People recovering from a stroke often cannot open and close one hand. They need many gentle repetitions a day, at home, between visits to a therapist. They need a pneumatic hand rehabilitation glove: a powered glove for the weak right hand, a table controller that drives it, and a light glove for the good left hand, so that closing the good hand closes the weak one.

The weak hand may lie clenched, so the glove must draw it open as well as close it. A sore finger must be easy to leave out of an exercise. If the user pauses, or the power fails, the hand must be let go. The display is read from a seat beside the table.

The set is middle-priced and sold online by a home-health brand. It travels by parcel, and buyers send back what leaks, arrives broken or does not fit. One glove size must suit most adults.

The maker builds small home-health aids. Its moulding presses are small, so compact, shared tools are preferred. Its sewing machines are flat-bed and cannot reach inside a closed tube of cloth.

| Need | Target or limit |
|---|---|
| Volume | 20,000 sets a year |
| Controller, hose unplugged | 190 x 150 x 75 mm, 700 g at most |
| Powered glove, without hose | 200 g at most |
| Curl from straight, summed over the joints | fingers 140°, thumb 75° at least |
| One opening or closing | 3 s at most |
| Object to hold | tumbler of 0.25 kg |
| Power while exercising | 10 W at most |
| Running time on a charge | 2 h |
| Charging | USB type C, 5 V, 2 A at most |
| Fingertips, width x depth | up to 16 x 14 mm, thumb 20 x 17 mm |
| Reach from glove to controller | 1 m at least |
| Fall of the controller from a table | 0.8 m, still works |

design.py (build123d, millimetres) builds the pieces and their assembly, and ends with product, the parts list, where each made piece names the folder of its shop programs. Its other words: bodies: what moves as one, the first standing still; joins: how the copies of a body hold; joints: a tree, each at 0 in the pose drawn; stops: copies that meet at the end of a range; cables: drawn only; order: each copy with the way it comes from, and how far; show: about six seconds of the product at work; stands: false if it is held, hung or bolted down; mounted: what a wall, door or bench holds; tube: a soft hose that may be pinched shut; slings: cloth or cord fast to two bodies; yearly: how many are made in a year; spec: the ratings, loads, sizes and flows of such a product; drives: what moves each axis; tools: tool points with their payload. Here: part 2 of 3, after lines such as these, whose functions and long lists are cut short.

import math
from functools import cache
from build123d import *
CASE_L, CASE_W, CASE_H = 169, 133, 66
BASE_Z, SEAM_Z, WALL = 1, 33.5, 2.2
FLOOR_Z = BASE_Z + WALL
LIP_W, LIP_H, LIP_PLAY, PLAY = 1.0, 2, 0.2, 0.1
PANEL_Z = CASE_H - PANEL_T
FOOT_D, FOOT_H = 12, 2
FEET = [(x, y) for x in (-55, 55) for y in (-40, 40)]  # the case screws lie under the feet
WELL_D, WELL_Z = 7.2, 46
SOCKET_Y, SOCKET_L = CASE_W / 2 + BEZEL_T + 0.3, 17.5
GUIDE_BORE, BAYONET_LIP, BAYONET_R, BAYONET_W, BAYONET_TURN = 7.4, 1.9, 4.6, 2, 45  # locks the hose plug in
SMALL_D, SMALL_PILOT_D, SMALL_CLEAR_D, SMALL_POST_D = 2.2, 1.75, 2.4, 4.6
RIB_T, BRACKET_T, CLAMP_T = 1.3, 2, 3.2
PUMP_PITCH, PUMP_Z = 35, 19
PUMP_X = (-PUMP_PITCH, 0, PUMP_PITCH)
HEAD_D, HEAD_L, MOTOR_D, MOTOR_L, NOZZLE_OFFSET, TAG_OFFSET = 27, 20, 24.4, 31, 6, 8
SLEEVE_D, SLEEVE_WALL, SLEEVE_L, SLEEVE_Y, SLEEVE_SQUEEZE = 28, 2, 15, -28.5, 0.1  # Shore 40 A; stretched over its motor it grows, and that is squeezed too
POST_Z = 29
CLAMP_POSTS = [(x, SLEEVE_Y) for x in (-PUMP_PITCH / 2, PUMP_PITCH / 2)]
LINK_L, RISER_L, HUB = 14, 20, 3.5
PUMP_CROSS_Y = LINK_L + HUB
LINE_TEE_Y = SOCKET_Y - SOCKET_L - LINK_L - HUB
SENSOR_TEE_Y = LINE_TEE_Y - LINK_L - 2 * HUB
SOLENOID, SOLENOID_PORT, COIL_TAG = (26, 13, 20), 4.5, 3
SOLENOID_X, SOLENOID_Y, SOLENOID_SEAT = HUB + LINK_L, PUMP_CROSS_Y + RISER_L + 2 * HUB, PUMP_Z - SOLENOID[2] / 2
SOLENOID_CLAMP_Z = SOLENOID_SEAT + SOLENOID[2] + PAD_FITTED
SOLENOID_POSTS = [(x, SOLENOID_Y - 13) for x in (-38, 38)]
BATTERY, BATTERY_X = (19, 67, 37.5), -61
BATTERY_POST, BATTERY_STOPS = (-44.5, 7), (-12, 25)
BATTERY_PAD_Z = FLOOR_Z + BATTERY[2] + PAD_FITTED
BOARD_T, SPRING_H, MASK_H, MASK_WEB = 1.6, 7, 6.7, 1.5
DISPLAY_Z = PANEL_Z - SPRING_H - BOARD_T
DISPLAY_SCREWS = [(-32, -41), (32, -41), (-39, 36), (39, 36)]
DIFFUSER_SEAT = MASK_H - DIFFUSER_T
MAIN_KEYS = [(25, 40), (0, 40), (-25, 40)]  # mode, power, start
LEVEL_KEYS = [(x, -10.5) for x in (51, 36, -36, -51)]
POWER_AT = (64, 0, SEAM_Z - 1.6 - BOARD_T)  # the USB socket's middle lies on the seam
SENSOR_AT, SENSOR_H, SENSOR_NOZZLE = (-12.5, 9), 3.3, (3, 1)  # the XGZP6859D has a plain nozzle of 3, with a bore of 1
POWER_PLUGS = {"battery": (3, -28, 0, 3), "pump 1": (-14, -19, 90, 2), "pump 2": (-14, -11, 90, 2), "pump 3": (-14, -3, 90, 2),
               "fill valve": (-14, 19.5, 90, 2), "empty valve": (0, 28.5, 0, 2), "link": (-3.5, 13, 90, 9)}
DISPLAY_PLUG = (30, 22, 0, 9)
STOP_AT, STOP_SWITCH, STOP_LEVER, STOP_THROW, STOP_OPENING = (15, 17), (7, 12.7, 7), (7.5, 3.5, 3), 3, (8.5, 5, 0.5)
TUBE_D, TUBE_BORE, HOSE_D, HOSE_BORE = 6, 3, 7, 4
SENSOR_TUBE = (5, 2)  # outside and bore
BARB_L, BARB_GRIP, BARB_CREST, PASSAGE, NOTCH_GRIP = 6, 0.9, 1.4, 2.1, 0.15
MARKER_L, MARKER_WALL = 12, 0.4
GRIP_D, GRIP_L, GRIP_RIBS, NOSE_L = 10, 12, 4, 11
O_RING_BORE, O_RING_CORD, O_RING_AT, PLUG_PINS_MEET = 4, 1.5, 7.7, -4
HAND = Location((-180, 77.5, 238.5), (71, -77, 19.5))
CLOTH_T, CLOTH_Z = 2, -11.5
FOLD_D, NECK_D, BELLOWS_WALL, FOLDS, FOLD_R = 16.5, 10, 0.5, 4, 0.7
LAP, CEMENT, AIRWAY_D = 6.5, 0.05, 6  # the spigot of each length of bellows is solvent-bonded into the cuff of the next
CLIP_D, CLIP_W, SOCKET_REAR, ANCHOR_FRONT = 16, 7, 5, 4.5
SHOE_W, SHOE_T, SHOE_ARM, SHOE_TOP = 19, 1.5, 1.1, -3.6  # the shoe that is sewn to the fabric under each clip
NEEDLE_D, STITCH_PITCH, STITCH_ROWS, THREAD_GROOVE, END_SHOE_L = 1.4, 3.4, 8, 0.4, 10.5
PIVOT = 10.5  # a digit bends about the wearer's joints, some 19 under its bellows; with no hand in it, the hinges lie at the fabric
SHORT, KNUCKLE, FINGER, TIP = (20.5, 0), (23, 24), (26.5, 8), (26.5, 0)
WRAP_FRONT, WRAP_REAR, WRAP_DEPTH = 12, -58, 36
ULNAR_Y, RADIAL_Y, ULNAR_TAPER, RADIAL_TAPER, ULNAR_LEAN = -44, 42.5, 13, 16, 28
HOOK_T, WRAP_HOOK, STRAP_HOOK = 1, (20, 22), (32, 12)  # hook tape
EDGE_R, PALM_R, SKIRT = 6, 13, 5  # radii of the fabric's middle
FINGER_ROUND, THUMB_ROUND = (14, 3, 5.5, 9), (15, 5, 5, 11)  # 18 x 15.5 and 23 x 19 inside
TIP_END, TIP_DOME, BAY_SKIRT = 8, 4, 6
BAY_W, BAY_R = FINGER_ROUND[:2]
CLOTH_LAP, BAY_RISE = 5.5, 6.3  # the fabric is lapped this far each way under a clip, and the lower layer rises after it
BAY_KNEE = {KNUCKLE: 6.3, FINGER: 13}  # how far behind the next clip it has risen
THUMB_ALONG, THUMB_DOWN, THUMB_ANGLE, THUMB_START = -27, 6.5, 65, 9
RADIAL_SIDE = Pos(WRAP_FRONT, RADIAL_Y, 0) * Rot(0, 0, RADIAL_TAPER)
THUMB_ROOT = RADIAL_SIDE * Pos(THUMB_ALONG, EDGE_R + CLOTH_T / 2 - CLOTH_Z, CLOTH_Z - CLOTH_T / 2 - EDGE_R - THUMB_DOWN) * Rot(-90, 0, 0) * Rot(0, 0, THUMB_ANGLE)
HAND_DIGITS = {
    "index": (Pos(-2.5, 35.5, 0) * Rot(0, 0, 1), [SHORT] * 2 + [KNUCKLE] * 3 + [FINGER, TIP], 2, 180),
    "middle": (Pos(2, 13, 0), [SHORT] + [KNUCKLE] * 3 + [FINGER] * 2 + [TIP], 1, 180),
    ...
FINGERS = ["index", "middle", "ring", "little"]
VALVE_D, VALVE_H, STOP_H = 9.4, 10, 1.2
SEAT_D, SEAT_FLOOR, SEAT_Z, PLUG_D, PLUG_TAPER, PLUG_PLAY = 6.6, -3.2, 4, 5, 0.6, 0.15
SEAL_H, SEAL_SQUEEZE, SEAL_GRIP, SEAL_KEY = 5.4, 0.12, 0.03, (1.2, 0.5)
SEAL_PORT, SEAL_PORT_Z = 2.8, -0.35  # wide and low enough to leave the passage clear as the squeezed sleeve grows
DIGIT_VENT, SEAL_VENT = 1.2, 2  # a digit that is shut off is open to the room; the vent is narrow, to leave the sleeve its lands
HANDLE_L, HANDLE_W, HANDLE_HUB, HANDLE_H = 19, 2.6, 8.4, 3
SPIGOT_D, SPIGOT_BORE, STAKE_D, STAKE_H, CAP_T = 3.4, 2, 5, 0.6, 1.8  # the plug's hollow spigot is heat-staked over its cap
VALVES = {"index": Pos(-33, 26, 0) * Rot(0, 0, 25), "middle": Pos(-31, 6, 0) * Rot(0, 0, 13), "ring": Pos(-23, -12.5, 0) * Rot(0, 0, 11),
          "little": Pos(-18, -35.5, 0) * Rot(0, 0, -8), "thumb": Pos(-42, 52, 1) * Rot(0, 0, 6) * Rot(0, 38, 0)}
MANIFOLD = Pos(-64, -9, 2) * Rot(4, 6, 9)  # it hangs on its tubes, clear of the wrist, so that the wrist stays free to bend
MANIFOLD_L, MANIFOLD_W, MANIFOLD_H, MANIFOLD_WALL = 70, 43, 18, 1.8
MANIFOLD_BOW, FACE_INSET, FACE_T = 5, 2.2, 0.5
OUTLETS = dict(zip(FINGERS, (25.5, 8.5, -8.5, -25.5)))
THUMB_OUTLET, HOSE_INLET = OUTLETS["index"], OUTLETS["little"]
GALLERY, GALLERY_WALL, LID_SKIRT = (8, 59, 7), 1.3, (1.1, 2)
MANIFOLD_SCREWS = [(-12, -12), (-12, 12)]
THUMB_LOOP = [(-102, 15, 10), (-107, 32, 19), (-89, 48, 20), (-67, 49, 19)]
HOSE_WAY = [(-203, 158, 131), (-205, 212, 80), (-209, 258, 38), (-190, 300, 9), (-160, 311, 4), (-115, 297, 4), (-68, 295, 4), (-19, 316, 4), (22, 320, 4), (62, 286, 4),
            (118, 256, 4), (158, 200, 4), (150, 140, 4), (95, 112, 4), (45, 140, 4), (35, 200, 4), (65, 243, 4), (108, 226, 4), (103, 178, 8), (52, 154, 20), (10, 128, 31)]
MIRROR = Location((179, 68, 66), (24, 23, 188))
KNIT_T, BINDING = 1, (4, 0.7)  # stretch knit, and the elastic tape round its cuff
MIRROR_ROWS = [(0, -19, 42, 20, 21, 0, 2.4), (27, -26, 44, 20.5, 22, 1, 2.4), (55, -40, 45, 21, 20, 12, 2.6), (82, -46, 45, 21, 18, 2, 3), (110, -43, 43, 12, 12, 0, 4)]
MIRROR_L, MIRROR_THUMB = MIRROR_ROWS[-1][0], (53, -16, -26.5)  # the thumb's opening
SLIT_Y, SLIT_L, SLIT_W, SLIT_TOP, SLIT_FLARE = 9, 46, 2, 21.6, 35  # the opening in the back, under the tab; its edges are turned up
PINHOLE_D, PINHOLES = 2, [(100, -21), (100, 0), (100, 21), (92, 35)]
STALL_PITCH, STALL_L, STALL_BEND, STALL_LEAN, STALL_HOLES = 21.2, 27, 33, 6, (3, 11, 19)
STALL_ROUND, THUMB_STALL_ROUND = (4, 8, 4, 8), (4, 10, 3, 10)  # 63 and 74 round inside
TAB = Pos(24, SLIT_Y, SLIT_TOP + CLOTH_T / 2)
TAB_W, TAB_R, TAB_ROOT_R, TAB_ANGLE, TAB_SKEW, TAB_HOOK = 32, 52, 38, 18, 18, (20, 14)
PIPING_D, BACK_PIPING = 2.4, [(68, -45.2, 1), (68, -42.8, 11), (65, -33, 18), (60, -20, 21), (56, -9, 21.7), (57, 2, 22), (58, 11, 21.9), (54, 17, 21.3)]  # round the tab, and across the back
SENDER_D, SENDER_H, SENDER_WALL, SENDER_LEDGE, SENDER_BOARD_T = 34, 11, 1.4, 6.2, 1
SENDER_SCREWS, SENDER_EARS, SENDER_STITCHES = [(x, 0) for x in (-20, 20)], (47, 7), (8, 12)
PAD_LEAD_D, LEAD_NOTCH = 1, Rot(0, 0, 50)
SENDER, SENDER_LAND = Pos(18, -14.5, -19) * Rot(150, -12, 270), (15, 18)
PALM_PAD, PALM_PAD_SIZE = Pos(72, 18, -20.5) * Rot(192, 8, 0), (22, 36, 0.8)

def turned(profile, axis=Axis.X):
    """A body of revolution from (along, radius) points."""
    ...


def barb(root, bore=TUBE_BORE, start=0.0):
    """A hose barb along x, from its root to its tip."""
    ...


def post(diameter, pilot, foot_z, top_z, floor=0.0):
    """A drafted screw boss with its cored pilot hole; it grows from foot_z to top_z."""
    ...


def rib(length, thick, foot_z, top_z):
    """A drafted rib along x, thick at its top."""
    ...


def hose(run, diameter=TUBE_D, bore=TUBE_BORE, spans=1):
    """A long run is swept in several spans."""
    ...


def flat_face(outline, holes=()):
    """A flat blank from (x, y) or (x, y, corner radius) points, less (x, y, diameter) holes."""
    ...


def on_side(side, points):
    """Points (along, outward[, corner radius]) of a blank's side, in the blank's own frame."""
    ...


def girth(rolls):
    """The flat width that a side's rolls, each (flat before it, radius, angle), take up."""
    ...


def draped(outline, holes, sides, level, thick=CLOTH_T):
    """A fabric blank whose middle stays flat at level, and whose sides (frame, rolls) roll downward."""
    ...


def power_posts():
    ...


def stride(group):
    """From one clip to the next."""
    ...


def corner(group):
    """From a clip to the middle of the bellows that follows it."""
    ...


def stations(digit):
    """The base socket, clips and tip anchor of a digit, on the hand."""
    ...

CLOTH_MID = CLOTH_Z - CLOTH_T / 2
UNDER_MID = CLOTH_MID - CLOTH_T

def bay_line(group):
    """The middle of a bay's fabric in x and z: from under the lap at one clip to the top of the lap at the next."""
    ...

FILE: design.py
def skirts_blank(group):
    """They hang beside the finger and reach back to the skirts before them, but are not sewn to these: they part as the digit straightens, and stretch nothing."""
    pitch, bend, rolls = group[0], math.radians(group[1]), [(0, BAY_R, 90)]
    mitre = lambda down: (BAY_RISE - pitch / 2 - (CLOTH_MID - BAY_R - down) * math.sin(bend)) / math.cos(bend) - pitch / 2
    root, hem = 1.2 - BAY_KNEE[group], BAY_W / 2 + girth(rolls)
    side = [(root, hem), *[(mitre(down), hem + down) for down in (0.5, BAY_SKIRT)], (CLOTH_LAP, hem + BAY_SKIRT)]
    return [(x, -y) for x, y in side] + side[::-1], [], [(Pos(0, BAY_W / 2, 0), rolls), (Pos(0, -BAY_W / 2, 0) * Rot(0, 0, 180), rolls)], CLOTH_MID


def bay(group):
    with BuildPart() as cloth:
        with BuildSketch(Plane.XZ):
            trace(bay_line(group), line_width=CLOTH_T)
        extrude(amount=BAY_W / 2, both=True)
        with Locations(stride(group)):
            add(draped(*skirts_blank(group)))
    return cloth.part


def finger_blank(rear, front, closed, holes, section, level=CLOTH_MID):
    """Fabric round a digit, open below or closed all round, whose edges lie at rear(y, z) and front(y, z)."""
    back, back_r, side, pad_r = section
    rolls = [(0, back_r, 90), (side, pad_r, 90)] if closed else [(0, back_r, 90)]
    marks, s, place = [], back / 2, Pos(0, back / 2, level)
    for flat, r, angle in rolls:
        place, s = place * Pos(0, flat, 0), s + flat
        for k in range(7):
            here = place * Pos(0, 0, -r) * Rot(-angle * k / 6, 0, 0) * Pos(0, 0, r)
            marks.append((s + r * math.radians(angle) * k / 6, here.position))
        place, s = here, marks[-1][0]
    last = back / 2 + back_r - pad_r - 0.05 if closed else BAY_SKIRT
    marks.append((s + last, (place * Pos(0, last, 0)).position))
    across = [(-s, -p.Y, p.Z) for s, p in marks[::-1]] + [(s, p.Y, p.Z) for s, p in marks]
    outline = [(front(y, z), s) for s, y, z in across] + [(rear(y, z), s) for s, y, z in across[::-1]]
    return outline, holes, [(Pos(0, back / 2, 0), rolls), (Pos(0, -back / 2, 0) * Rot(0, 0, 180), rolls)], level


def pocket_blank(section):
    """A fingertip's pocket, cut straight and in one. Its shoes are sewn on while it lies open; the seam along its side closes it afterwards."""
    back, back_r, side, pad_r = section
    under, over, flap = [(0, back_r, 90), (side, pad_r, 90), (back + 2 * (back_r - pad_r), pad_r, 90)], [(0, back_r, 90)], 0.5
    near, far = -back / 2 - girth(over) - flap, back / 2 + girth(under) + side - flap - PLAY
    tongue, mouth, half = -TIP[0] - CLOTH_LAP, -TIP[0] + BAY_RISE, BAY_W / 2 - PLAY
    outline = [(tongue, -half), (mouth, -half), (mouth, near), (TIP_END, near), (TIP_END, far), (mouth, far), (mouth, half), (tongue, half)]
    return outline, [], [(Pos(0, back / 2, 0), under), (Pos(0, -back / 2, 0) * Rot(0, 0, 180), over)], UNDER_MID


def thumb_sleeve_blank():
    """A saddle on the ball of the thumb, open toward the palm."""
    fixed = HAND_DIGITS["thumb"][2]
    return finger_blank(lambda y, z: THUMB_START + 1.5 * (CLOTH_MID - z), lambda y, z: fixed * SHORT[0] + CLOTH_LAP, False, [], THUMB_ROUND)


def back_panel_blank():
    rolls, front = [(0, EDGE_R, 90)], []
    for digit in FINGERS[::-1]:
        front += on_side(stations(digit)[HAND_DIGITS[digit][2]], [(CLOTH_LAP, way * (SHOE_W / 2 + 1)) for way in (-1, 1)])
    wide, ulnar, radial = girth(rolls) + SKIRT, front[0][0], front[-1][0]
    outline = [(WRAP_FRONT, ULNAR_Y - wide), (ulnar, ULNAR_Y - wide), (ulnar, ULNAR_Y), *front[1:-1], (radial, RADIAL_Y), (radial, RADIAL_Y + wide), (WRAP_FRONT, RADIAL_Y + wide)]
    return outline, [], [(Pos(0, RADIAL_Y, 0), rolls), (Pos(0, ULNAR_Y, 0) * Rot(0, 0, 180), rolls)], CLOTH_MID


ULNAR_SIDE = Pos(WRAP_FRONT, ULNAR_Y, 0) * Rot(0, 0, 180 - ULNAR_TAPER)
LEAN = math.radians(ULNAR_LEAN)
ULNAR_FACE = (WRAP_DEPTH - 2 * CLOTH_T - HOOK_T - EDGE_R * (1 + math.sin(LEAN)) - PALM_R * (1 - math.sin(LEAN))) / math.cos(LEAN)


def wrist_wrap_blank():
    """The flap from the thumb's side closes over the other one, hook on loop."""
    ulnar = [(0, EDGE_R, 90 + ULNAR_LEAN), (ULNAR_FACE, PALM_R, 90 - ULNAR_LEAN)]
    radial = [(0, EDGE_R, 90), (WRAP_DEPTH - CLOTH_T - EDGE_R - PALM_R, PALM_R, 90)]
    u_end, r_end = ((WRAP_FRONT - WRAP_REAR) / math.cos(math.radians(a)) for a in (ULNAR_TAPER, RADIAL_TAPER))
    u_all, r_all, r_edge, r_face = girth(ulnar), girth(radial), girth(radial[:1]), girth(radial[:1]) + radial[1][0]
    turn = math.radians(THUMB_ANGLE)
    seam = lambda v: THUMB_ALONG + (THUMB_START - (v - r_edge - THUMB_DOWN) * math.sin(turn)) / math.cos(turn)
    outline = on_side(ULNAR_SIDE, [(u_end, 0), (u_end, girth(ulnar[:1])), (u_end, u_all), (u_end - 4, u_all + 28, 6), (30, u_all + 28, 6), (26, u_all),
                                   (8, girth(ulnar[:1]) + ULNAR_FACE), (1.2, girth(ulnar[:1])), (0, 0)])
    outline += on_side(RADIAL_SIDE, [(0, 0), (-2, r_edge), *[(seam(v), v) for v in (r_edge + THUMB_DOWN, r_face)], (-44, r_all), (-38, r_all + 37, 9),
                                     (-r_end + 4, r_all + 32, 8), (-r_end, r_all), (-r_end, 0)])
    return outline, [], [(ULNAR_SIDE, ulnar), (RADIAL_SIDE, radial)], CLOTH_MID


STRAP_W, STRAP_WEB_X, STRAP_R, STRAP_TAB = 20, 32, 12, 56  # across the palm
# The strap's frame lies on the palm, where the wrap's side rolls into it.
STRAP = ULNAR_SIDE * Pos(0, (EDGE_R - PALM_R) * math.cos(LEAN) - ULNAR_FACE * math.sin(LEAN), CLOTH_Z - WRAP_DEPTH + CLOTH_T / 2) * Rot(180, 0, 0)


def strap_blank():
    """Sewn to the back panel at the web of the thumb, it crosses the palm and hooks on to the wrap's loop face."""
    heel, web = [(0, PALM_R + CLOTH_T + HOOK_T, 90 - ULNAR_LEAN), (ULNAR_FACE, EDGE_R + CLOTH_T + HOOK_T, 80)], [(0, STRAP_R, 90)]
    web_side = STRAP.inverse() * Pos(STRAP_WEB_X, RADIAL_Y + EDGE_R + CLOTH_T - STRAP_R, STRAP.position.Z) * Rot(0, 180, 0)
    down, up, half = girth(heel[:1]), girth(web) + WRAP_DEPTH - CLOTH_T - EDGE_R - STRAP_R, STRAP_W / 2
    top = -girth(heel) - 3
    outline = [(STRAP_TAB - 8, top, 2.5), (STRAP_TAB, -down - ULNAR_FACE), (STRAP_TAB, -down), (24, 0), *on_side(web_side, [(half, 0), (half, up), (-half, up), (-half, 0)]),
               (1, 0), (6, -down), (10, top)]
    return outline, [], [(Rot(0, 0, 180), heel), (web_side, web)], 0


def hook_tape(size):
    with BuildPart() as tape:
        Box(*size, HOOK_T)
    return tape.part


def make_wrap_hook():
    return hook_tape(WRAP_HOOK)


def make_strap_hook():
    return hook_tape(STRAP_HOOK)


def stall_blank(section):
    """A short finger of the mirror glove, mitred to the knuckles."""
    bend, lean = math.tan(math.radians(STALL_BEND)), math.tan(math.radians(STALL_LEAN))
    rear = lambda y, z: -z * bend + y * lean / math.cos(math.radians(STALL_BEND))
    return finger_blank(rear, lambda y, z: STALL_L, True, [(x, 0, 3) for x in STALL_HOLES], section, sum(section[1:]) / 2)


def wrist_tab_blank():
    """Sewn on at the thumb's side of the slit, it draws the slit shut and hooks on to the back's loop face."""
    flap, root, root_side = [(0, TAB_R, TAB_ANGLE)], [(0, TAB_ROOT_R, TAB_ANGLE)], Pos(0, -4, 0) * Rot(0, 0, 180 - TAB_SKEW)
    wide, half, sewn = 15 + girth(flap), TAB_W / 2, -girth(root) - 8
    slant = half * math.tan(math.radians(TAB_SKEW))
    outline = [(-half, sewn + slant), (half, sewn - slant), (half, wide, 12), (-half, wide, 12)]
    return outline, [], [(Pos(0, 2, 0), flap), (root_side, root)], 0


def make_tab_hook():  # it lies round the axis of the tab's roll
    outer = TAB_R - CLOTH_T / 2
    return sector(outer - HOOK_T, outer, 0, math.degrees(TAB_HOOK[1] / outer), -TAB_HOOK[0] / 2, TAB_HOOK[0] / 2)


BLANKS = {
    "Wrist wrap": wrist_wrap_blank, "Back panel": back_panel_blank, "Thumb sleeve": thumb_sleeve_blank, "Palm strap": strap_blank,
    "Tip pocket": lambda: pocket_blank(FINGER_ROUND), "Thumb pocket": lambda: pocket_blank(THUMB_ROUND), "Wrist tab": wrist_tab_blank,
    "Finger stall": lambda: stall_blank(STALL_ROUND), "Thumb stall": lambda: stall_blank(THUMB_STALL_ROUND),
}


def make_wrist_wrap():
    return draped(*BLANKS["Wrist wrap"]())


def make_back_panel():
    return draped(*BLANKS["Back panel"]())


def make_thumb_sleeve():
    return draped(*BLANKS["Thumb sleeve"]())


def make_palm_strap():
    return draped(*BLANKS["Palm strap"]())


def make_knuckle_bay():
    return bay(KNUCKLE)


def make_finger_bay():
    return bay(FINGER)


def make_tip_pocket():
    return draped(*BLANKS["Tip pocket"]())


def make_thumb_pocket():
    return draped(*BLANKS["Thumb pocket"]())


def make_thumb_stall():
    return draped(*BLANKS["Thumb stall"](), KNIT_T)


def make_finger_stall():
    return draped(*BLANKS["Finger stall"](), KNIT_T)


def make_wrist_tab():
    return draped(*BLANKS["Wrist tab"]())


def tip_dome(section, inset=0.0):
    """The closed end of a pocket; z points out of the fingertip, and y out of the nail."""
    back, back_r, side, pad_r = section
    grow = CLOTH_T / 2 - inset
    with BuildPart() as dome:
        with BuildSketch():
            with Locations((0, grow)):
                Rectangle(back + 2 * (back_r + grow), back_r + side + pad_r + 2 * grow, align=(Align.CENTER, Align.MAX))
            fillet(vertices().group_by(Axis.Y)[-1], back_r + grow)
            fillet(vertices().group_by(Axis.Y)[0], pad_r + grow)
        extrude(amount=TIP_DOME - inset)
        fillet(faces().sort_by(Axis.Z)[-1].edges(), TIP_DOME - 0.3 - inset)
    return dome.part


def pocket_end(section):
    with BuildPart() as end:
        add(tip_dome(section))
        add(tip_dome(section, CLOTH_T), mode=Mode.SUBTRACT)
    return end.part


def make_pocket_end():
    return pocket_end(FINGER_ROUND)


def make_thumb_end():
    return pocket_end(THUMB_ROUND)


# ================================================================ finger valves
def valve_cone(diameter, low, high):
    """A drafted round of the valve; it has that diameter on the passage's axis."""
    radius = lambda z: diameter / 2 + z * math.tan(math.radians(PLUG_TAPER))
    return turned([(low, 0), (low, radius(low)), (high, radius(high)), (high, 0)], Axis.Z)


def sector(inner, outer, start, angle, low, high):
    with BuildPart() as part:
        with BuildSketch(Plane.XZ.rotated((0, 0, start))):
            with Locations((inner, low)):
                Rectangle(outer - inner, high - low, align=Align.MIN)
        revolve(axis=Axis.Z, revolution_arc=angle)
    return part.part


def valve_passage(reach, bore=PASSAGE):
    return turned([(-reach, 0), (-reach, bore / 2 + reach * 0.01), (0, bore / 2), (reach, bore / 2 + reach * 0.01), (reach, 0)])


def valve_branch(reach, bore):
    """A passage to one side only, along x from the valve's middle."""
    return turned([(0, 0), (0, bore / 2), (reach, bore / 2 + reach * 0.01), (reach, 0)])


def seal_key(top, grow=0.0):
    """The rib that keeps the seal's holes in line with the ports."""
    with BuildPart() as key:
        with BuildSketch(Plane.XY.offset(SEAT_FLOOR)):
            with Locations((0, -SEAT_D / 2)):
                Rectangle(SEAL_KEY[0] + grow, 2 * SEAL_KEY[1] - 0.2 + grow)
        extrude(amount=top - SEAT_FLOOR, taper=-PLUG_TAPER)
    return key.part


def make_valve_body():
    top, outer = VALVE_H / 2 + STOP_H, VALVE_D / 2
    with BuildPart() as body:
        add(turned([(-VALVE_H / 2, 0), (-VALVE_H / 2, outer - 0.1), (0, outer), (top, outer - 0.07), (top, 0)], Axis.Z))
        with PolarLocations(0, 2):
            add(barb(outer))
        add(sector(1, outer + 1, 75, 120, SEAT_Z, top), mode=Mode.SUBTRACT)  # the quarter turn that the plug's lug runs in
        add(valve_cone(SEAT_D, SEAT_FLOOR, top), mode=Mode.SUBTRACT)
        add(valve_cone(PLUG_D + 2 * PLUG_PLAY, -VALVE_H / 2, 0), mode=Mode.SUBTRACT)
        add(seal_key(top, 0.1), mode=Mode.SUBTRACT)
        add(valve_passage(outer + BARB_L), mode=Mode.SUBTRACT)
        with Locations(Rot(0, 0, 90)):  # the vent to the room
            add(valve_branch(outer + 1, DIGIT_VENT), mode=Mode.SUBTRACT)
    return body.part


SEAL_TOP = SEAT_FLOOR + SEAL_H


def make_valve_seal():
    """A sleeve in PFPE grease, squeezed 16% between plug and body: it grows to 6.3 long, fills 80% of its gland, and holds the plug with some 25 N mm."""
    with BuildPart() as seal:
        add(valve_cone(SEAT_D + 2 * SEAL_GRIP, SEAT_FLOOR, SEAL_TOP))
        add(seal_key(SEAL_TOP))
        add(valve_cone(PLUG_D - 2 * SEAL_SQUEEZE, SEAT_FLOOR, SEAL_TOP), mode=Mode.SUBTRACT)
        with Locations((0, 0, SEAL_PORT_Z)):
            add(valve_passage(VALVE_D / 2, SEAL_PORT), mode=Mode.SUBTRACT)
        with Locations(Pos(0, 0, SEAL_PORT_Z) * Rot(0, 0, 90)):
            add(valve_branch(VALVE_D / 2, SEAL_VENT), mode=Mode.SUBTRACT)
    return seal.part


PLUG_HUB, PLUG_FOOT = VALVE_H / 2 + STOP_H + PLUG_PLAY, -VALVE_H / 2 - PLUG_PLAY
CAP_WEB = CAP_T - STAKE_H - PLAY


def make_valve_plug(staked=True):
    """Before it is staked, the spigot is longer by the stock for its head."""
    hub, foot, top = PLUG_HUB, PLUG_FOOT, PLUG_HUB + HANDLE_H
    neck = foot - CAP_WEB
    end = neck - STAKE_H * (1 if staked else (STAKE_D**2 - SPIGOT_BORE**2) / (SPIGOT_D**2 - SPIGOT_BORE**2))
    with BuildPart() as plug:
        add(valve_cone(PLUG_D, foot, hub))
        chamfer(faces().sort_by(Axis.Z)[0].edges(), 0.3)
        add(valve_cone(SEAT_D - 2 * PLUG_PLAY, SEAT_Z + 2 * PLUG_PLAY, hub))
        add(sector(PLUG_D / 2, VALVE_D / 2 - 0.2, 75, 30, SEAT_Z + 2 * PLUG_PLAY, hub + 0.5))
        add(turned([(hub, 0), (hub, HANDLE_HUB / 2), (top - 0.4, HANDLE_HUB / 2 - 0.1), (top, HANDLE_HUB / 2 - 0.5), (top, 0)], Axis.Z))
        with BuildSketch(Plane.XY.offset(hub)):
            SlotOverall(HANDLE_L, HANDLE_W)
        extrude(amount=HANDLE_H - 0.5)
        head = [(neck, STAKE_D / 2), (end, STAKE_D / 2)] if staked else [(end, SPIGOT_D / 2 - 0.02)]
        add(turned([(foot, 0), (foot, SPIGOT_D / 2), (neck, SPIGOT_D / 2), *head, (end, 0)], Axis.Z))
        add(turned([(2.3, 0), (2.3, 1.2), (top, 2.1), (top, 0)], Axis.Z), mode=Mode.SUBTRACT)
        add(turned([(-2.3, 0), (-2.3, 0.9), (end, SPIGOT_BORE / 2), (end, 0)], Axis.Z), mode=Mode.SUBTRACT)
        add(valve_passage(PLUG_D / 2 + 1), mode=Mode.SUBTRACT)
        with Locations(Rot(0, 0, -90)):  # a quarter turn brings this branch to the digit, and the passage to the vent
            add(valve_branch(PLUG_D / 2 + 1, DIGIT_VENT), mode=Mode.SUBTRACT)
    return plug.part


def make_valve_cap():
    bore, recess = (SPIGOT_D + PLAY) / 2, STAKE_D / 2 + 2 * PLAY
    with BuildPart() as cap:
        add(turned([(0, bore), (0, VALVE_D / 2), (-CAP_T + 0.4, VALVE_D / 2), (-CAP_T, VALVE_D / 2 - 0.4), (-CAP_T, recess), (-CAP_WEB, recess), (-CAP_WEB, bore)], Axis.Z))
    return cap.part


# ================================================================ wrist manifold
def manifold_outline(inset=0.0):
    """Straight at the rear, bowed at the front and at both ends."""
    x, y = MANIFOLD_W / 2, MANIFOLD_L / 2
    with BuildSketch() as outline:
        with BuildLine():
            for way in (-1, 1):
                ThreePointArc((-x, way * (y - 2)), (-6, way * y), (x - MANIFOLD_BOW, way * (y - 4)))
            ThreePointArc((x - MANIFOLD_BOW, 4 - y), (x, 0), (x - MANIFOLD_BOW, y - 4))
            Line((-x, 2 - y), (-x, y - 2))
        make_face()
        fillet(vertices(), 4.5)
        if inset:
            offset(amount=-inset)
    face = Face(Wire([edge if edge.geom_type == GeomType.LINE else Edge.make_three_point_arc(edge @ 0, edge @ 0.5, edge @ 1) for edge in outline.edges()]))
    return face if face.normal_at().Z > 0 else -face


def manifold_body(way, inset=0.0):
    with BuildPart() as body:
        height = MANIFOLD_H / 2 - inset
        loft([manifold_outline(inset), Pos(0, 0, way * height) * manifold_outline(inset + 0.04 * height)], ruled=True)
    return body.part


def manifold_half(way):
    """A half of the case, with the notches for the tubes and the pads that trap the distributor."""
    floor = way * (MANIFOLD_H / 2 - MANIFOLD_WALL)
    with BuildPart() as half:
        add(manifold_body(way))
        fillet(faces().sort_by(Axis.Z)[0 if way < 0 else -1].edges(), 1.2)
        add(manifold_body(way, MANIFOLD_WALL), mode=Mode.SUBTRACT)
        with Locations([(0, y) for y in (-15.5, 15.5)]):
            add(rib(GALLERY[0] + RIB_T, RIB_T, floor + way * 0.3, way * (GALLERY[2] / 2 + (GALLERY_WALL if way > 0 else 0) + 0.15)))
        if way < 0:
            with Locations([Pos(x * (GALLERY[0] / 2 + 0.9), y) * Rot(0, 0, 90) for x in (-1, 1) for y in (-15.5, 15.5)]):
                add(rib(5, RIB_T, floor - 0.3, -0.5))
        with Locations([(MANIFOLD_W / 2, y) for y in OUTLETS.values()] + [(-MANIFOLD_W / 2, THUMB_OUTLET)]):  # the notches grip tubes and hose, and keep tugs off the barbs
            Cylinder(TUBE_D / 2 - NOTCH_GRIP, 16, rotation=(0, 90, 0), mode=Mode.SUBTRACT)
        with Locations((-MANIFOLD_W / 2, HOSE_INLET)):
            Cylinder(HOSE_D / 2 - NOTCH_GRIP, 16, rotation=(0, 90, 0), mode=Mode.SUBTRACT)
    return half.part


MANIFOLD_SEAT = -1.5  # where the screws' heads bear


def manifold_well():
    return turned([(-MANIFOLD_H / 2, 0), (-MANIFOLD_H / 2, 2.6), (MANIFOLD_SEAT, 2.4), (MANIFOLD_SEAT, 0)], Axis.Z)


def make_manifold_base():
    floor = MANIFOLD_WALL - MANIFOLD_H / 2 - 0.3
    with BuildPart() as base:
        add(manifold_half(-1))
        with Locations(MANIFOLD_SCREWS):
            add(turned([(floor, 0), (floor, 3.9), (1.2, 3.7), (1.2, SMALL_POST_D / 2 + 0.3), (0, SMALL_POST_D / 2 + 0.15), (0, 0)], Axis.Z))
            add(manifold_well(), mode=Mode.SUBTRACT)
            Cylinder(SMALL_CLEAR_D / 2, MANIFOLD_H, mode=Mode.SUBTRACT)
    return base.part


def make_manifold_cover():
    with BuildPart() as cover:
        add(manifold_half(1))
        extrude(Pos(0, 0, MANIFOLD_H / 2 - FACE_T) * manifold_outline(FACE_INSET), FACE_T, dir=(0, 0, 1), mode=Mode.SUBTRACT)
        with Locations(MANIFOLD_SCREWS):
            add(post(SMALL_POST_D, SMALL_PILOT_D, MANIFOLD_H / 2 - MANIFOLD_WALL, 0, floor=0.2))
    return cover.part


def make_faceplate():
    with BuildPart() as plate:
        extrude(manifold_outline(FACE_INSET + 0.2), FACE_T)
    return plate.part


def gallery_ports():
    """Each barb of the distributor: its frame at the gallery's wall, and its tube's bore."""
    rear = Pos(-GALLERY[0] / 2, 0, 0)
    return [(Pos(GALLERY[0] / 2, y, 0), TUBE_BORE) for y in OUTLETS.values()] + [
        (rear * Pos(0, THUMB_OUTLET, 0) * Rot(0, 0, 180), TUBE_BORE), (rear * Pos(0, HOSE_INLET, 0) * Rot(0, 0, 180), HOSE_BORE)]


def gallery_room():
    with BuildPart() as room:
        with BuildSketch(Plane.XY.offset(GALLERY[2] / 2)):
            RectangleRounded(GALLERY[0] - 2 * GALLERY_WALL, GALLERY[1] - 2 * GALLERY_WALL, 0.7)
        extrude(amount=GALLERY_WALL - GALLERY[2], taper=1)
    return room.part


def barb_passage():
    return turned([(-GALLERY_WALL - 1, 0), (-GALLERY_WALL - 1, PASSAGE / 2 - 0.04), (BARB_L, PASSAGE / 2 - 0.04), (BARB_L, 0)])


def make_distributor():
    with BuildPart() as comb:
        with BuildSketch():
            RectangleRounded(*GALLERY[:2], 1.5)
        extrude(amount=GALLERY[2] / 2, both=True, taper=1)
        for place, bore in gallery_ports():
            with Locations(place):
                add(barb(0, bore, start=-0.5))
                add(barb_passage(), mode=Mode.SUBTRACT)
        add(gallery_room(), mode=Mode.SUBTRACT)
    return comb.part


def make_distributor_lid():  # solvent-cemented on its rim and round its skirt
    mouth = [size - 2 * (GALLERY_WALL + CEMENT) for size in GALLERY[:2]]
    with BuildPart() as lid:
        with BuildSketch():
            RectangleRounded(GALLERY[0] - 0.12, GALLERY[1] - 0.12, 1.5)
        extrude(amount=GALLERY_WALL)
        with BuildSketch():
            RectangleRounded(*mouth, 0.7)
        extrude(amount=-LID_SKIRT[1], taper=1)
        with BuildSketch():
            RectangleRounded(*[size - 2 * LID_SKIRT[0] for size in mouth], 0.3)
        extrude(amount=-LID_SKIRT[1], taper=-1, mode=Mode.SUBTRACT)
    return lid.part


# ================================================================ mirror glove
def mirror_form(way, inset=0.0):
    """The back (way 1) or the palm (way -1) of the left hand; it runs on past the side seams, the wrist and the knuckles."""
    sections, under = [], Vector(0, 0, -way * (6 + inset))
    first, last = MIRROR_ROWS[0], MIRROR_ROWS[-1]
    for x, y0, y1, back, palm, ball, full in [(first[0] - 14, *first[1:]), *MIRROR_ROWS, (last[0] + 14, *last[1:3], last[3] - 5, last[4] - 4, *last[5:])]:
        half, high = (y1 - y0) / 2 - inset, (back if way > 0 else palm) - inset
        turns = [k * math.pi / 14 for k in range(15)]
        rise = [(math.cos(t), math.sin(t), (abs(math.cos(t)) ** full + abs(math.sin(t)) ** full) ** (-1 / full)) for t in turns]
        points = [Vector(x, (y0 + y1) / 2 + half * c * r, way * high * s * r) for c, s, r in rise]
        if way < 0:
            points = [p - Vector(0, 0, ball * s * math.exp(-((p.Y - MIRROR_THUMB[1]) / 19) ** 2)) for p, (_, s, _) in zip(points, rise)]
        arch = Edge.make_spline(points, parameters=[k / 14 for k in range(15)])
        sections.append(Wire([arch, *Wire.make_polygon([points[-1], points[-1] + under, points[0] + under, points[0]], close=False).edges()]))
    with BuildPart() as form:
        add(Solid.make_loft(sections))
        if way < 0:  # the palm lies flat under the sender and under the switch
            for place, size in ((SENDER, SENDER_LAND), (PALM_PAD, [side + 2 for side in PALM_PAD_SIZE[:2]])):
                with BuildSketch(Plane(place).offset(-inset)):
                    RectangleRounded(*[side - 1.1 * inset for side in size], 5 - 0.55 * inset)
                extrude(amount=-7, taper=-32)
    return form.part


def mirror_half(way):
    with BuildPart() as half:
        add(mirror_form(way))
        with Locations((0, 0, way * 0.02)):  # open at the wrist and the knuckles, the palm at the thumb too
            Box(MIRROR_L, 120, -MIRROR_THUMB[2], align=(Align.MIN, Align.CENTER, Align.MIN if way > 0 else Align.MAX), mode=Mode.INTERSECT)
        add(mirror_form(way, KNIT_T), mode=Mode.SUBTRACT)
    return half.part


def cuff_slit(grow=0.0):
    """The wedge that parts the slit's edges, grown by a thickness."""
    wide = SLIT_W + 2 * grow / math.cos(math.radians(SLIT_FLARE))
    with BuildPart() as slit:
        with BuildSketch(Plane.XY.offset(SLIT_TOP)) as mouth:
            with Locations((SLIT_L / 2 - 3, SLIT_Y)):
                SlotCenterToCenter(SLIT_L + 4, wide)
        extrude(mouth.sketch, amount=1, taper=SLIT_FLARE)
        extrude(mouth.sketch, amount=-4, taper=-SLIT_FLARE)
    return slit.part


def make_mirror_back():
    with BuildPart() as back:
        add(cuff_slit(KNIT_T))
        split(bisect_by=Plane.XY.offset(SLIT_TOP), keep=Keep.BOTTOM)
        split(bisect_by=Plane.YZ)
        add(mirror_form(1, KNIT_T / 2), mode=Mode.SUBTRACT)
        add(mirror_half(1))
        add(cuff_slit(), mode=Mode.SUBTRACT)
        with Locations(PINHOLES):
            Cylinder(PINHOLE_D / 2, 60, mode=Mode.SUBTRACT)
    return back.part


def make_mirror_palm():
    return mirror_half(-1)


def make_cuff_binding():
    with BuildPart() as tape:
        for way in (1, -1):
            band = Box(BINDING[0], 120, 40, align=(Align.MIN, Align.CENTER, Align.MIN if way > 0 else Align.MAX), mode=Mode.PRIVATE)
            add((band & mirror_form(way, -BINDING[1])) - mirror_form(way))
        add(cuff_slit(KNIT_T), mode=Mode.SUBTRACT)
    return tape.part


def piping(points):
    way = Edge.make_spline([Vector(point) for point in points])
    with BuildPart() as cord:
        with BuildSketch(*[Plane(way @ (k / 24), x_dir=(way % (k / 24)).cross(Vector(0, -0.3, 1)), z_dir=way % (k / 24)) for k in range(25)]):
            Circle(PIPING_D / 2)
        loft()
    return cord.part


def make_back_piping():
    return piping(BACK_PIPING)


def make_tab_piping():
    """It follows the tab's edge, all but the end that is sewn down."""
    outline, _, sides, _ = wrist_tab_blank()
    grown = flat_face(outline).outer_wire().offset_2d(PIPING_D / 2 - 0.2)
    edge = Wire([part for part in grown.edges() if part.bounding_box().max.Y > 0])
    points = [edge @ (k / 40) for k in range(41)]
    for side, [(_, radius, angle)] in sides:
        for k, (u, v, z) in enumerate((side.inverse() * Pos(point)).position for point in points):
            if v > 0 and abs(z) < 1e-6:
                turn = min(math.degrees(v / radius), angle)
                points[k] = (side * Pos(u, 0, -radius) * Rot(-turn, 0, 0) * Pos(0, v - radius * math.radians(turn), radius)).position
    return piping(points)


SENDER_BOARD_D = SENDER_D - 2 * SENDER_WALL - 0.6
SENDER_FLAT = SENDER_BOARD_D / 2 - 0.9  # keys the board in its case


def sender_outline():
    """Round, with an ear for each screw."""
    with BuildSketch() as outline:
        Circle(SENDER_D / 2 + 0.15)
        SlotOverall(*SENDER_EARS)
    return outline.sketch


def lead_notch(deep, wide):
    return LEAD_NOTCH * Pos(SENDER_D / 2 - 2, 0, SENDER_H) * Box(6, wide, 2 * deep, mode=Mode.PRIVATE)


def make_sender_case():  # its floor is sewn on like a button, before the board goes in
    r, t = SENDER_D / 2, SENDER_WALL
    with BuildPart() as case:
        extrude(sender_outline(), t)
        add(turned([(t, r + 0.15), (SENDER_H, r), (SENDER_H, r - t + 0.05), (SENDER_LEDGE, r - t - 0.05), (SENDER_LEDGE, r - t - 1), (t, r - t - 1.1)], Axis.Z))
        with PolarLocations(r + 0.3, 2):
            add(rib(2, 2.4, t - 0.3, SENDER_H - 0.5))
        with Locations(SENDER_SCREWS):
            add(post(SMALL_POST_D, SMALL_PILOT_D, t, SENDER_H, floor=2))
        with BuildSketch(Plane.XY.offset(SENDER_LEDGE)):
            Circle(r - t / 2)
            split(bisect_by=Plane.XZ.offset(SENDER_FLAT + 0.2))
        extrude(amount=SENDER_BOARD_T - 0.1)
        with GridLocations(*SENDER_STITCHES, 2, 2):
            Cylinder(NEEDLE_D / 2, 3 * t, mode=Mode.SUBTRACT)
        add(lead_notch(PAD_LEAD_D, 2 * PAD_LEAD_D + PLAY), mode=Mode.SUBTRACT)  # the cap grips the switch's leads in it
    return case.part

def make_sender_cap():  # its skirt holds the board down, and its two screws keep children from the coin cell
    r, seat = SENDER_D / 2 - SENDER_WALL - 0.15, SENDER_LEDGE + SENDER_BOARD_T + PLAY / 2
    with BuildPart() as cap:
        add(turned([(seat, r - 1), (seat, r - 0.1), (SENDER_H, r), (SENDER_H, r - 1.1)], Axis.Z))
        add(lead_notch(SENDER_H, 4 * PAD_LEAD_D), mode=Mode.SUBTRACT)
        extrude(Pos(0, 0, SENDER_H) * sender_outline(), SENDER_WALL)
        fillet(faces().sort_by(Axis.Z)[-1].edges(), 0.6)
        with Locations([(*spot, SENDER_H) for spot in SENDER_SCREWS]):
            Cylinder(SMALL_CLEAR_D / 2 + 0.1, 3 * SENDER_WALL, mode=Mode.SUBTRACT)
    return cap.part


def make_palm_switch():
    with BuildPart() as pad:
        with BuildSketch():
            RectangleRounded(*PALM_PAD_SIZE[:2], 4)
        extrude(amount=PALM_PAD_SIZE[2])
    return pad.part


SH_PLUG, SH_PLUG_AT = (4.6, 4, 2.9), (0, 0.2)  # a JST SH side-entry header of 2 ways: from its middle to the back of its plug, width and height


def make_switch_plug():
    reach, width, height = SH_PLUG
    with BuildPart() as plug:
        with Locations((0.4, 0, height / 2)):
            Box(4.25, width, height)
        with Locations((0, 0, height / 2)):
            Box(reach, width - 1, height - 0.8, align=(Align.MIN, Align.CENTER, Align.CENTER))
    return plug.part


def make_coin_cell():  # CR2032, 20 x 3.2, under its retainer
    with BuildPart() as cell:
        Cylinder(10, 3.2, align=(Align.CENTER, Align.CENTER, Align.MIN))
        Box(21, 12, 4, align=(Align.CENTER, Align.CENTER, Align.MIN))
        Box(23.2, 5, 0.3, align=(Align.CENTER, Align.CENTER, Align.MIN))
    return cell.part


def make_sender_board():
    with BuildPart() as bare:
        with BuildSketch():
            Circle(SENDER_BOARD_D / 2)
            split(bisect_by=Plane.XZ.offset(SENDER_FLAT), keep=Keep.BOTTOM)
        extrude(amount=SENDER_BOARD_T)
    return bare.part


# ================================================================ tubes, as they lie
ABOUT = Rot(0, 0, 180)
FORWARD, UP, DOWN = Rot(0, 0, 90), Rot(0, -90, 0), Rot(0, 90, 0)
PLUG = Pos(0, SOCKET_Y, SEAM_Z) * Rot(0, 0, -90)
SENSOR = Pos(*POWER_AT) * Pos(*SENSOR_AT, BOARD_T)
BLOW_Z, SUCK_Z = PUMP_Z + NOZZLE_OFFSET, PUMP_Z - NOZZLE_OFFSET
SOLENOIDS = [Pos(SOLENOID_X, SOLENOID_Y, PUMP_Z), Pos(-SOLENOID_X, SOLENOID_Y, PUMP_Z) * ABOUT]  # fill, empty
ROOM_PORT, GLOVE_PORT = (place * Pos(SOLENOID_PORT, 0, SOLENOID[2] / 2) * UP for place in SOLENOIDS)


def outlet_wall(y):
    """From the gallery to the manifold's bowed front wall."""
    return MANIFOLD_W / 2 - GALLERY[0] / 2 - MANIFOLD_BOW * (y / (MANIFOLD_L / 2 - 4)) ** 2 - MANIFOLD_WALL


REAR_WALL = MANIFOLD_W / 2 - GALLERY[0] / 2 + 1
# Each run: where it starts, where it ends, the points between, and its straight ends.
GLOVE_RUNS = {
    **{f"{digit.title()} tube": (VALVES[digit] * Pos(VALVE_D / 2, 0, 0), stations(digit)[0] * Pos(-SOCKET_REAR, 0, 0), (), (BARB_L - 1, BARB_L - 1)) for digit in HAND_DIGITS},
    **{f"{digit.title()} feed": (MANIFOLD * Pos(GALLERY[0] / 2, y, 0), VALVES[digit] * Pos(-VALVE_D / 2, 0, 0), (), (outlet_wall(y), BARB_L - 1)) for digit, y in OUTLETS.items()},
    "Thumb feed": (MANIFOLD * gallery_ports()[-2][0], VALVES["thumb"] * Pos(-VALVE_D / 2, 0, 0), THUMB_LOOP, (REAR_WALL, BARB_L + MARKER_L)),
}
HOSE_RUN = (HAND * MANIFOLD * gallery_ports()[-1][0], PLUG * Pos(-GRIP_L, 0, 0), HOSE_WAY, (REAR_WALL, 2 * BARB_L))
CASE_RUNS = {
    "Pump elbow": (Pos(PUMP_PITCH, 0, BLOW_Z) * FORWARD, Pos(HUB, PUMP_CROSS_Y, BLOW_Z) * ABOUT, (), (BARB_L - 1, 19)),
    "Empty tube": (GLOVE_PORT, Pos(-HUB, SENSOR_TEE_Y, SEAM_Z), [(-24, 41, 44), (-27, 32, 47), (-27, 21, 43), (-20, 13.5, 36.5)], (BARB_L, BARB_L)),
}
SENSOR_RUN = (Pos(HUB, SENSOR_TEE_Y, SEAM_Z), SENSOR * Pos(0, 0, SENSOR_H) * DOWN, [(26, 13, 45), (45, 11, 50)], (BARB_L, BARB_L - 1))
RUNS = {**GLOVE_RUNS, **CASE_RUNS}


def make_tube(name):
    return hose(RUNS[name])


def make_sensor_tube():
    return hose(SENSOR_RUN, *SENSOR_TUBE)


def make_hose():
    return hose(HOSE_RUN, HOSE_D, HOSE_BORE, spans=8)


def straight_tube(length, diameter=TUBE_D, bore=TUBE_BORE):
    with BuildPart() as tube:
        add(turned([(0, bore / 2), (0, diameter / 2), (length, diameter / 2), (length, bore / 2)]))
    return tube.part


def make_link_tube():
    return straight_tube(LINK_L)


def make_riser():
    return straight_tube(RISER_L)


def make_marker():
    return straight_tube(MARKER_L, TUBE_D + 2 * MARKER_WALL, TUBE_D - 0.1)


# ================================================================ where every copy lies
LENGTHS = {SHORT: "Root bellows", KNUCKLE: "Knuckle bellows", FINGER: "Finger bellows", TIP: "Tip bellows"}
BAYS = {KNUCKLE: "Knuckle bay", FINGER: "Finger bay"}
FLIP = Rot(180, 0, 0)
PLACES, COPY = {}, {}


def lay(piece, place, key=None):
    """Notes one more copy of a piece; COPY[key] is its name."""
    PLACES.setdefault(piece, []).append(place)
    COPY[key] = f"{piece}-{len(PLACES[piece])}"


def every(piece):
    return [f"{piece}-{k + 1}" for k in range(len(PLACES[piece]))]


def copies(piece, shape):
    return [place * shape for place in PLACES[piece]]


def lay_glove():
    for piece in ("Wrist wrap", "Back panel"):
        lay(piece, HAND)
    lay("Thumb sleeve", HAND * THUMB_ROOT)
    lay("Palm strap", HAND * STRAP)
    between = CLOTH_T / 2 + HOOK_T / 2
    lay("Wrap hook", HAND * Pos(-35, -3, STRAP.position.Z + between) * Rot(0, 0, -3))
    heel = Pos(0, 0, -PALM_R - 2 * between) * Rot(ULNAR_LEAN - 90, 0, 0) * Pos(0, 0, PALM_R + between)
    lay("Strap hook", HAND * STRAP * ABOUT * heel * Pos(STRAP_HOOK[0] / 2 + 7 - STRAP_TAB, ULNAR_FACE / 2 - 1, 0))
    for digit, (_, groups, fixed, _) in HAND_DIGITS.items():
        frames = [HAND * frame for frame in stations(digit)]
        for k, frame in enumerate(frames):
            tip = k == len(groups)
            lay("Tip anchor" if tip else "Clip" if k else "Base socket", frame, (digit, "clip", k))
            lay("End shoe" if tip or not k else "Clip shoe", frame * Pos(0, 0, -CLOTH_T * tip) * Rot(0, 0, 0 if k else 180), (digit, "shoe", k))
            if k:
                lay(LENGTHS[groups[k - 1]], frames[k - 1], (digit, "bellows", k))
            if fixed < k < len(groups):
                lay(BAYS[groups[k - 1]], frames[k - 1], (digit, "bay", k))
        lay("Thumb pocket" if digit == "thumb" else "Tip pocket", frames[-1], (digit, "bay", len(groups)))
        lay("Thumb end" if digit == "thumb" else "Pocket end", frames[-1] * Pos(TIP_END, 0, UNDER_MID) * Rot(90, 90, 0), (digit, "end"))
        shut = Rot(0, 0, 90 if digit == "thumb" else 0)
        lay("Valve body", HAND * VALVES[digit], (digit, "valve"))
        lay("Valve seal", HAND * VALVES[digit], (digit, "seal"))
        lay("Valve plug", HAND * VALVES[digit] * shut, (digit, "plug"))
        lay("Valve cap", HAND * VALVES[digit] * Pos(0, 0, PLUG_FOOT), (digit, "cap"))
    case = HAND * MANIFOLD
    for piece in ("Manifold base", "Manifold cover", "Distributor"):
        lay(piece, case)
    lay("Distributor lid", case * Pos(0, 0, GALLERY[2] / 2))
    lay("Faceplate", case * Pos(0, 0, MANIFOLD_H / 2 - FACE_T))
    for k, spot in enumerate(MANIFOLD_SCREWS):
        lay("Small screw", case * Pos(*spot, MANIFOLD_SEAT) * FLIP, ("manifold screw", k))
    for name, run in GLOVE_RUNS.items():
        lay(name, HAND * run[0])
    lay("Marker", HAND * VALVES["thumb"] * Pos(-VALVE_D / 2 - BARB_L - MARKER_L, 0, 0))
    lay("Hose", HOSE_RUN[0])
    lay("Hose plug", PLUG)
    lay("O-ring", PLUG * Pos(O_RING_AT, 0, 0) * DOWN)


def lay_controller():
    for piece in ("Lower shell", "Upper shell"):
        lay(piece, Location())
    lay("Touch panel", Pos(0, 0, PANEL_Z))
    lay("Port plate", Pos(0, CASE_W / 2, SEAM_Z) * Rot(-90, 0, 0))
    lay("Air socket", Pos(0, SOCKET_Y, SEAM_Z) * Rot(-90, 0, 0) * Rot(0, 0, BAYONET_TURN))
    for k, (x, y) in enumerate(FEET):
        lay("Foot", Pos(x, y, FOOT_H))
        lay("Screw", Pos(x, y, WELL_Z - BRACKET_T) * FLIP, ("case screw", k))
    lay("Display board", Pos(0, 0, DISPLAY_Z))
    lay("Light mask", Pos(0, 0, DISPLAY_Z + BOARD_T))
    lay("Diffuser", Pos(0, 0, DISPLAY_Z + BOARD_T + DIFFUSER_SEAT))
    for spot in MAIN_KEYS + LEVEL_KEYS:
        lay("Touch spring", Pos(*spot, DISPLAY_Z + BOARD_T))
    for k, spot in enumerate(DISPLAY_SCREWS):
        lay("Small screw", Pos(*spot, DISPLAY_Z) * FLIP, ("display screw", k))
    lay("Link plug", Pos(*DISPLAY_PLUG[:2], DISPLAY_Z) * FLIP, ("socket", "display"))
    lay("Power board", Pos(*POWER_AT))
    lay("Pressure sensor", SENSOR)
    lay("Stop switch", Pos(*POWER_AT) * Pos(*STOP_AT, BOARD_T))
    for name, (x, y, angle, ways) in POWER_PLUGS.items():
        lay({2: "Load plug", 3: "Battery plug"}.get(ways, "Link plug"), Pos(*POWER_AT) * Pos(x, y, BOARD_T) * Rot(0, 0, angle), ("socket", name))
    for k, spot in enumerate(power_posts()):
        lay("Screw", Pos(*spot, POWER_AT[2] + BOARD_T), ("board screw", k))
    for x in PUMP_X:
        lay("Pump", Pos(x, 0, PUMP_Z) * FORWARD)
        lay("Pump sleeve", Pos(x, SLEEVE_Y, PUMP_Z) * Rot(90, 0, 0))
    lay("Pump clamp", Pos(0, SLEEVE_Y, POST_Z))
    lay("Battery", Pos(BATTERY_X, 0, FLOOR_Z))
    lay("Battery retainer", Pos(*BATTERY_POST, POST_Z) * ABOUT)
    lay("Foam pad", Pos(BATTERY_X, BATTERY_POST[1], BATTERY_PAD_Z))
    for k, spot in enumerate(CLAMP_POSTS + [BATTERY_POST]):
        lay("Screw", Pos(*spot, POST_Z + CLAMP_T), ("clamp screw", k))
    for k, (piece, place, spot) in enumerate(zip(("Fill valve", "Empty valve"), SOLENOIDS, SOLENOID_POSTS[::-1])):
        lay(piece, place)
        lay("Solenoid clamp", Pos(*spot, SOLENOID_CLAMP_Z) * FORWARD)
        lay("Foam pad", Pos(spot[0], SOLENOID_Y, SOLENOID_CLAMP_Z))
        lay("Screw", Pos(*spot, SOLENOID_CLAMP_Z + BRACKET_T), ("solenoid screw", k))
    for y in BATTERY_STOPS:
        lay("Foam pad", Pos(BATTERY_X, y, BATTERY_PAD_Z))
    for z, riser in ((BLOW_Z, "Pressure tube"), (SUCK_Z, "Suction tube")):
        lay("Cross", Pos(0, PUMP_CROSS_Y, z))
        lay("Link tube", Pos(0, 0, z) * FORWARD)
        lay("Pump elbow", Pos(PUMP_PITCH, 0, z) * FORWARD)
        lay("Pump elbow", Pos(-PUMP_PITCH, 0, z) * FORWARD * FLIP)
        lay(riser, Pos(0, PUMP_CROSS_Y + HUB, z) * FORWARD)
        lay("Tee", Pos(0, SOLENOID_Y, z) * ABOUT)
        lay("Link tube", Pos(HUB, SOLENOID_Y, z))
        lay("Link tube", Pos(-HUB, SOLENOID_Y, z) * ABOUT)
    lay("Tee", Pos(0, LINE_TEE_Y, SEAM_Z) * Rot(0, 0, -90))
    lay("Reducing tee", Pos(0, SENSOR_TEE_Y, SEAM_Z))
    lay("Relief valve", Pos(HUB + LINK_L, LINE_TEE_Y, SEAM_Z) * ABOUT)
    for place in (Pos(0, LINE_TEE_Y + HUB, SEAM_Z) * FORWARD, Pos(0, SENSOR_TEE_Y + HUB, SEAM_Z) * FORWARD, Pos(HUB, LINE_TEE_Y, SEAM_Z)):
        lay("Link tube", place)
    lay("Silencer", ROOM_PORT)
    lay("Empty tube", GLOVE_PORT)
    lay("Sensor tube", SENSOR_RUN[0])


def lay_mirror_glove():
    for piece in ("Mirror back", "Mirror palm"):
        lay(piece, MIRROR)
    hanging = Rot(0, 0, STALL_LEAN) * Rot(0, STALL_BEND, 0)
    for k in range(4):
        lay("Finger stall", MIRROR * Pos(MIRROR_L, (k - 1.5) * STALL_PITCH, 0) * hanging)
    lay("Thumb stall", MIRROR * Pos(*MIRROR_THUMB) * Pos(0, 4.5, 0.2) * DOWN * FLIP * hanging)
    for piece in ("Wrist tab", "Tab piping"):
        lay(piece, MIRROR * TAB)
    lay("Back piping", MIRROR)
    lay("Tab hook", MIRROR * TAB * Pos(0, 2, -TAB_R) * Rot(-2, 0, 0) * UP)
    lay("Cuff binding", MIRROR)
    for piece in ("Sender case", "Sender cap"):
        lay(piece, MIRROR * SENDER)
    for k, spot in enumerate(SENDER_SCREWS):
        lay("Small screw", MIRROR * SENDER * Pos(*spot, SENDER_H + SENDER_WALL), ("sender screw", k))
    lay("Palm switch", MIRROR * PALM_PAD)
    lay("Switch plug", MIRROR * SENDER * Pos(*SH_PLUG_AT, SENDER_LEDGE + SENDER_BOARD_T))
    lay("Sender board", MIRROR * SENDER * Pos(0, 0, SENDER_LEDGE))
    lay("Coin cell", MIRROR * SENDER * Pos(0, 0, SENDER_LEDGE) * FLIP)


lay_glove()
lay_controller()
lay_mirror_glove()


# ================================================================ axes, joins and order of assembly
def toward(frame, x=0, y=0, z=0):
    """A direction or a move, given in a frame."""
    return list((frame * Pos(x, y, z)).position - frame.position)


def put(names, frame=Location(), x=0, y=0, z=0):
    """A step of assembly: the copies come from that far off, along the frame's axes."""
    move = Vector(toward(frame, x, y, z))
    names = [names] if isinstance(names, str) else names
    return {"put": names, "from": list(move.normalized()), "travel": move.length} if move.length else {"put": names}


def group(name, *steps):
    return {"group": name, "steps": list(steps)}


def link(digit, k):
    fixed = HAND_DIGITS[digit][2]
    return f"{digit} link {k - fixed}" if k > fixed else "hand and controller"


def bending(digit):
    """The groups of folds that lie on the digit itself: number and joint's name."""
    _, groups, fixed, _ = HAND_DIGITS[digit]
    return [(k, f"{digit} {k - fixed}") for k in range(fixed + 1, len(groups) + 1)]


def root_cloth(digit, k):
    """The fabric that carries a clip."""
    if k > HAND_DIGITS[digit][2]:
        return COPY[digit, "bay", k]
    return "Wrist wrap-1" if k == 0 else "Thumb sleeve-1" if digit == "thumb" else "Back panel-1"


WORKING_BAR, RELIEF_BAR = 1.0, 1.1
PUSH = math.pi * ((FOLD_D + NECK_D) / 2 - 2 * BELLOWS_WALL) ** 2 / 4 / 10  # newtons a bar
STROKE_SECONDS = 2
BODIES, JOINTS, DRIVES, SLINGS, STOPS, JOINS = {"hand and controller": ["Lower shell-1"]}, [], [], [], [], []


def rig_digit(digit):
    _, groups, fixed, curl = HAND_DIGITS[digit]
    frames, last = [HAND * frame for frame in stations(digit)], len(groups)
    for k in range(last + 1):
        JOINS.extend([[COPY[digit, "shoe", k], root_cloth(digit, k), "sew"], [COPY[digit, "clip", k], COPY[digit, "shoe", k], "snap"]])
    airway = [COPY[digit, "clip", 0], *[COPY[digit, "bellows", k + 1] for k in range(last)], COPY[digit, "clip", last]]
    JOINS.extend([a, b, "glue"] for a, b in zip(airway, airway[1:]))
    for k, name in bending(digit):
        pivot, bend, share = frames[k - 1] * corner(groups[k - 1]), groups[k - 1][1], curl / (last - fixed)
        BODIES[link(digit, k)] = [COPY[digit, part, k] for part in ("bellows", "clip", "shoe", "bay")] + [COPY[digit, "end"]] * (k == last)
        JOINTS.append({"name": name, "type": "hinge", "on": link(digit, k - 1), "moves": link(digit, k), "at": list((pivot * Pos(0, 0, -PIVOT)).position),
                       "axis": toward(pivot, y=1), "range": [-bend, share - bend], "flexes": COPY[digit, "bellows", k]})
        # Closing torque about the fabric (0.22 N m about the wearer's joint); suction opens with 0.6 of it, and the folds take back more of it the further they open.
        DRIVES.append({"joint": name, "by": [COPY[digit, "clip", k - 1], COPY[digit, "bellows", k]], "rated": round(PUSH * WORKING_BAR * PIVOT / 1000, 2),
                       "peak": round(PUSH * RELIEF_BAR * PIVOT / 1000, 2), "speed": share / STROKE_SECONDS})
        SLINGS.append([COPY[digit, "bay", k], link(digit, k - 1), link(digit, k)])
        JOINS.append([COPY[digit, "bay", k], root_cloth(digit, k - 1), "sew"])
    JOINS.append([COPY[digit, "end"], COPY[digit, "bay", last], "sew"])
    valve, turn = HAND * VALVES[digit], [-90, 0] if digit == "thumb" else [0, 90]
    plug, body, tube, feed = COPY[digit, "plug"], COPY[digit, "valve"], f"{digit.title()} tube-1", f"{digit.title()} feed-1"
    BODIES[f"{digit} valve plug"] = [plug, COPY[digit, "cap"]]
    JOINTS.append({"name": f"{digit} valve", "type": "hinge", "on": link(digit, 0), "moves": f"{digit} valve plug", "at": list(valve.position),
                   "axis": toward(valve, z=1), "range": turn, "holds_by": [plug, COPY[digit, "seal"]]})
    STOPS.extend({"joint": f"{digit} valve", "at": end, "between": [plug, body]} for end in turn)
    JOINS.extend([[plug, COPY[digit, "cap"], "stake"], [COPY[digit, "seal"], body, "press"],
                  [tube, COPY[digit, "clip", 0], "press"], [tube, body, "press"], [feed, body, "press"], [feed, "Distributor-1", "press"]])


for name in HAND_DIGITS:
    rig_digit(name)

# Each tube of the controller, with the barbs at its two ends.
PIPING = {
    "Link tube-1": ("Pump-2", "Cross-1"), "Pump elbow-1": ("Pump-3", "Cross-1"), "Pump elbow-2": ("Pump-1", "Cross-1"), "Pressure tube-1": ("Cross-1", "Tee-1"),
    "Link tube-2": ("Tee-1", "Fill valve-1"), "Link tube-3": ("Tee-1", "Empty valve-1"),
    "Link tube-4": ("Pump-2", "Cross-2"), "Pump elbow-3": ("Pump-3", "Cross-2"), "Pump elbow-4": ("Pump-1", "Cross-2"), "Suction tube-1": ("Cross-2", "Tee-2"),
    "Link tube-5": ("Tee-2", "Fill valve-1"), "Link tube-6": ("Tee-2", "Empty valve-1"),
    "Empty tube-1": ("Empty valve-1", "Reducing tee-1"), "Sensor tube-1": ("Reducing tee-1", "Pressure sensor-1"),
    "Link tube-7": ("Tee-3", "Air socket-1"), "Link tube-8": ("Reducing tee-1", "Tee-3"), "Link tube-9": ("Tee-3", "Relief valve-1"),
}
PADDED = ["Battery retainer-1", *every("Solenoid clamp")]
POWER_SOCKETS = [COPY["socket", name] for name in POWER_PLUGS]
JOINS += [
    *[[tube, end, "press"] for tube, ends in PIPING.items() for end in ends],
    *[[pump, sleeve, "press"] for pump, sleeve in zip(every("Pump"), every("Pump sleeve"))],
    ["Silencer-1", "Fill valve-1", "press"], ["Air socket-1", "Port plate-1", "glue"], ["Touch panel-1", "Upper shell-1", "glue"], ["Diffuser-1", "Light mask-1", "glue"],
    *[[foot, "Lower shell-1", "glue"] for foot in every("Foot")],
    *[[part, "Display board-1", "solder"] for part in every("Touch spring") + [COPY["socket", "display"]]],
    *[[part, "Power board-1", "solder"] for part in POWER_SOCKETS + ["Pressure sensor-1", "Stop switch-1"]],
    *[[pad, clamp, "glue"] for pad, clamp in zip(every("Foam pad"), PADDED + ["Battery-1"] * len(BATTERY_STOPS))],
    ["Wrap hook-1", "Wrist wrap-1", "sew"], ["Strap hook-1", "Palm strap-1", "sew"],
    ["Back panel-1", "Wrist wrap-1", "sew"], ["Thumb sleeve-1", "Wrist wrap-1", "sew"], ["Palm strap-1", "Back panel-1", "sew"],
    ["Distributor lid-1", "Distributor-1", "glue"], ["Faceplate-1", "Manifold cover-1", "glue"], ["Marker-1", "Thumb feed-1", "press"],
    ["Hose-1", "Distributor-1", "press"], ["Hose-1", "Hose plug-1", "press"], ["O-ring-1", "Air socket-1", "press"], ["O-ring-1", "Hose plug-1", "press"],
    ["Mirror back-1", "Mirror palm-1", "sew"], ["Thumb stall-1", "Mirror palm-1", "sew"],
    ["Wrist tab-1", "Mirror back-1", "sew"], ["Tab hook-1", "Wrist tab-1", "sew"], ["Cuff binding-1", "Mirror back-1", "sew"], ["Cuff binding-1", "Mirror palm-1", "sew"],
    *[[stall, half, "sew"] for stall in every("Finger stall") for half in ("Mirror back-1", "Mirror palm-1")],
    ["Tab piping-1", "Wrist tab-1", "sew"], ["Back piping-1", "Mirror back-1", "sew"],
    ["Sender case-1", "Mirror palm-1", "sew"], ["Palm switch-1", "Mirror palm-1", "glue"], ["Switch plug-1", "Sender board-1", "solder"],
    ["Coin cell-1", "Sender board-1", "solder"],  # only the retainer is soldered, and the cell slides out of it
]


def sewing_steps(digit):
    """Bays, pocket and shoes are sewn while the fabric lies flat and open, with nothing over them; the pocket's side seam and its end come last."""
    _, groups, fixed, _ = HAND_DIGITS[digit]
    frames, last = [HAND * frame for frame in stations(digit)], len(groups)
    steps = [put(COPY[digit, "bay", k], frames[k - 1], x=14, z=-3) for k in range(fixed + 1, last + 1)]
    return steps + [put(COPY[digit, "shoe", k], frame, z=10) for k, frame in enumerate(frames)] + [put(COPY[digit, "end"], frames[-1], x=12)]
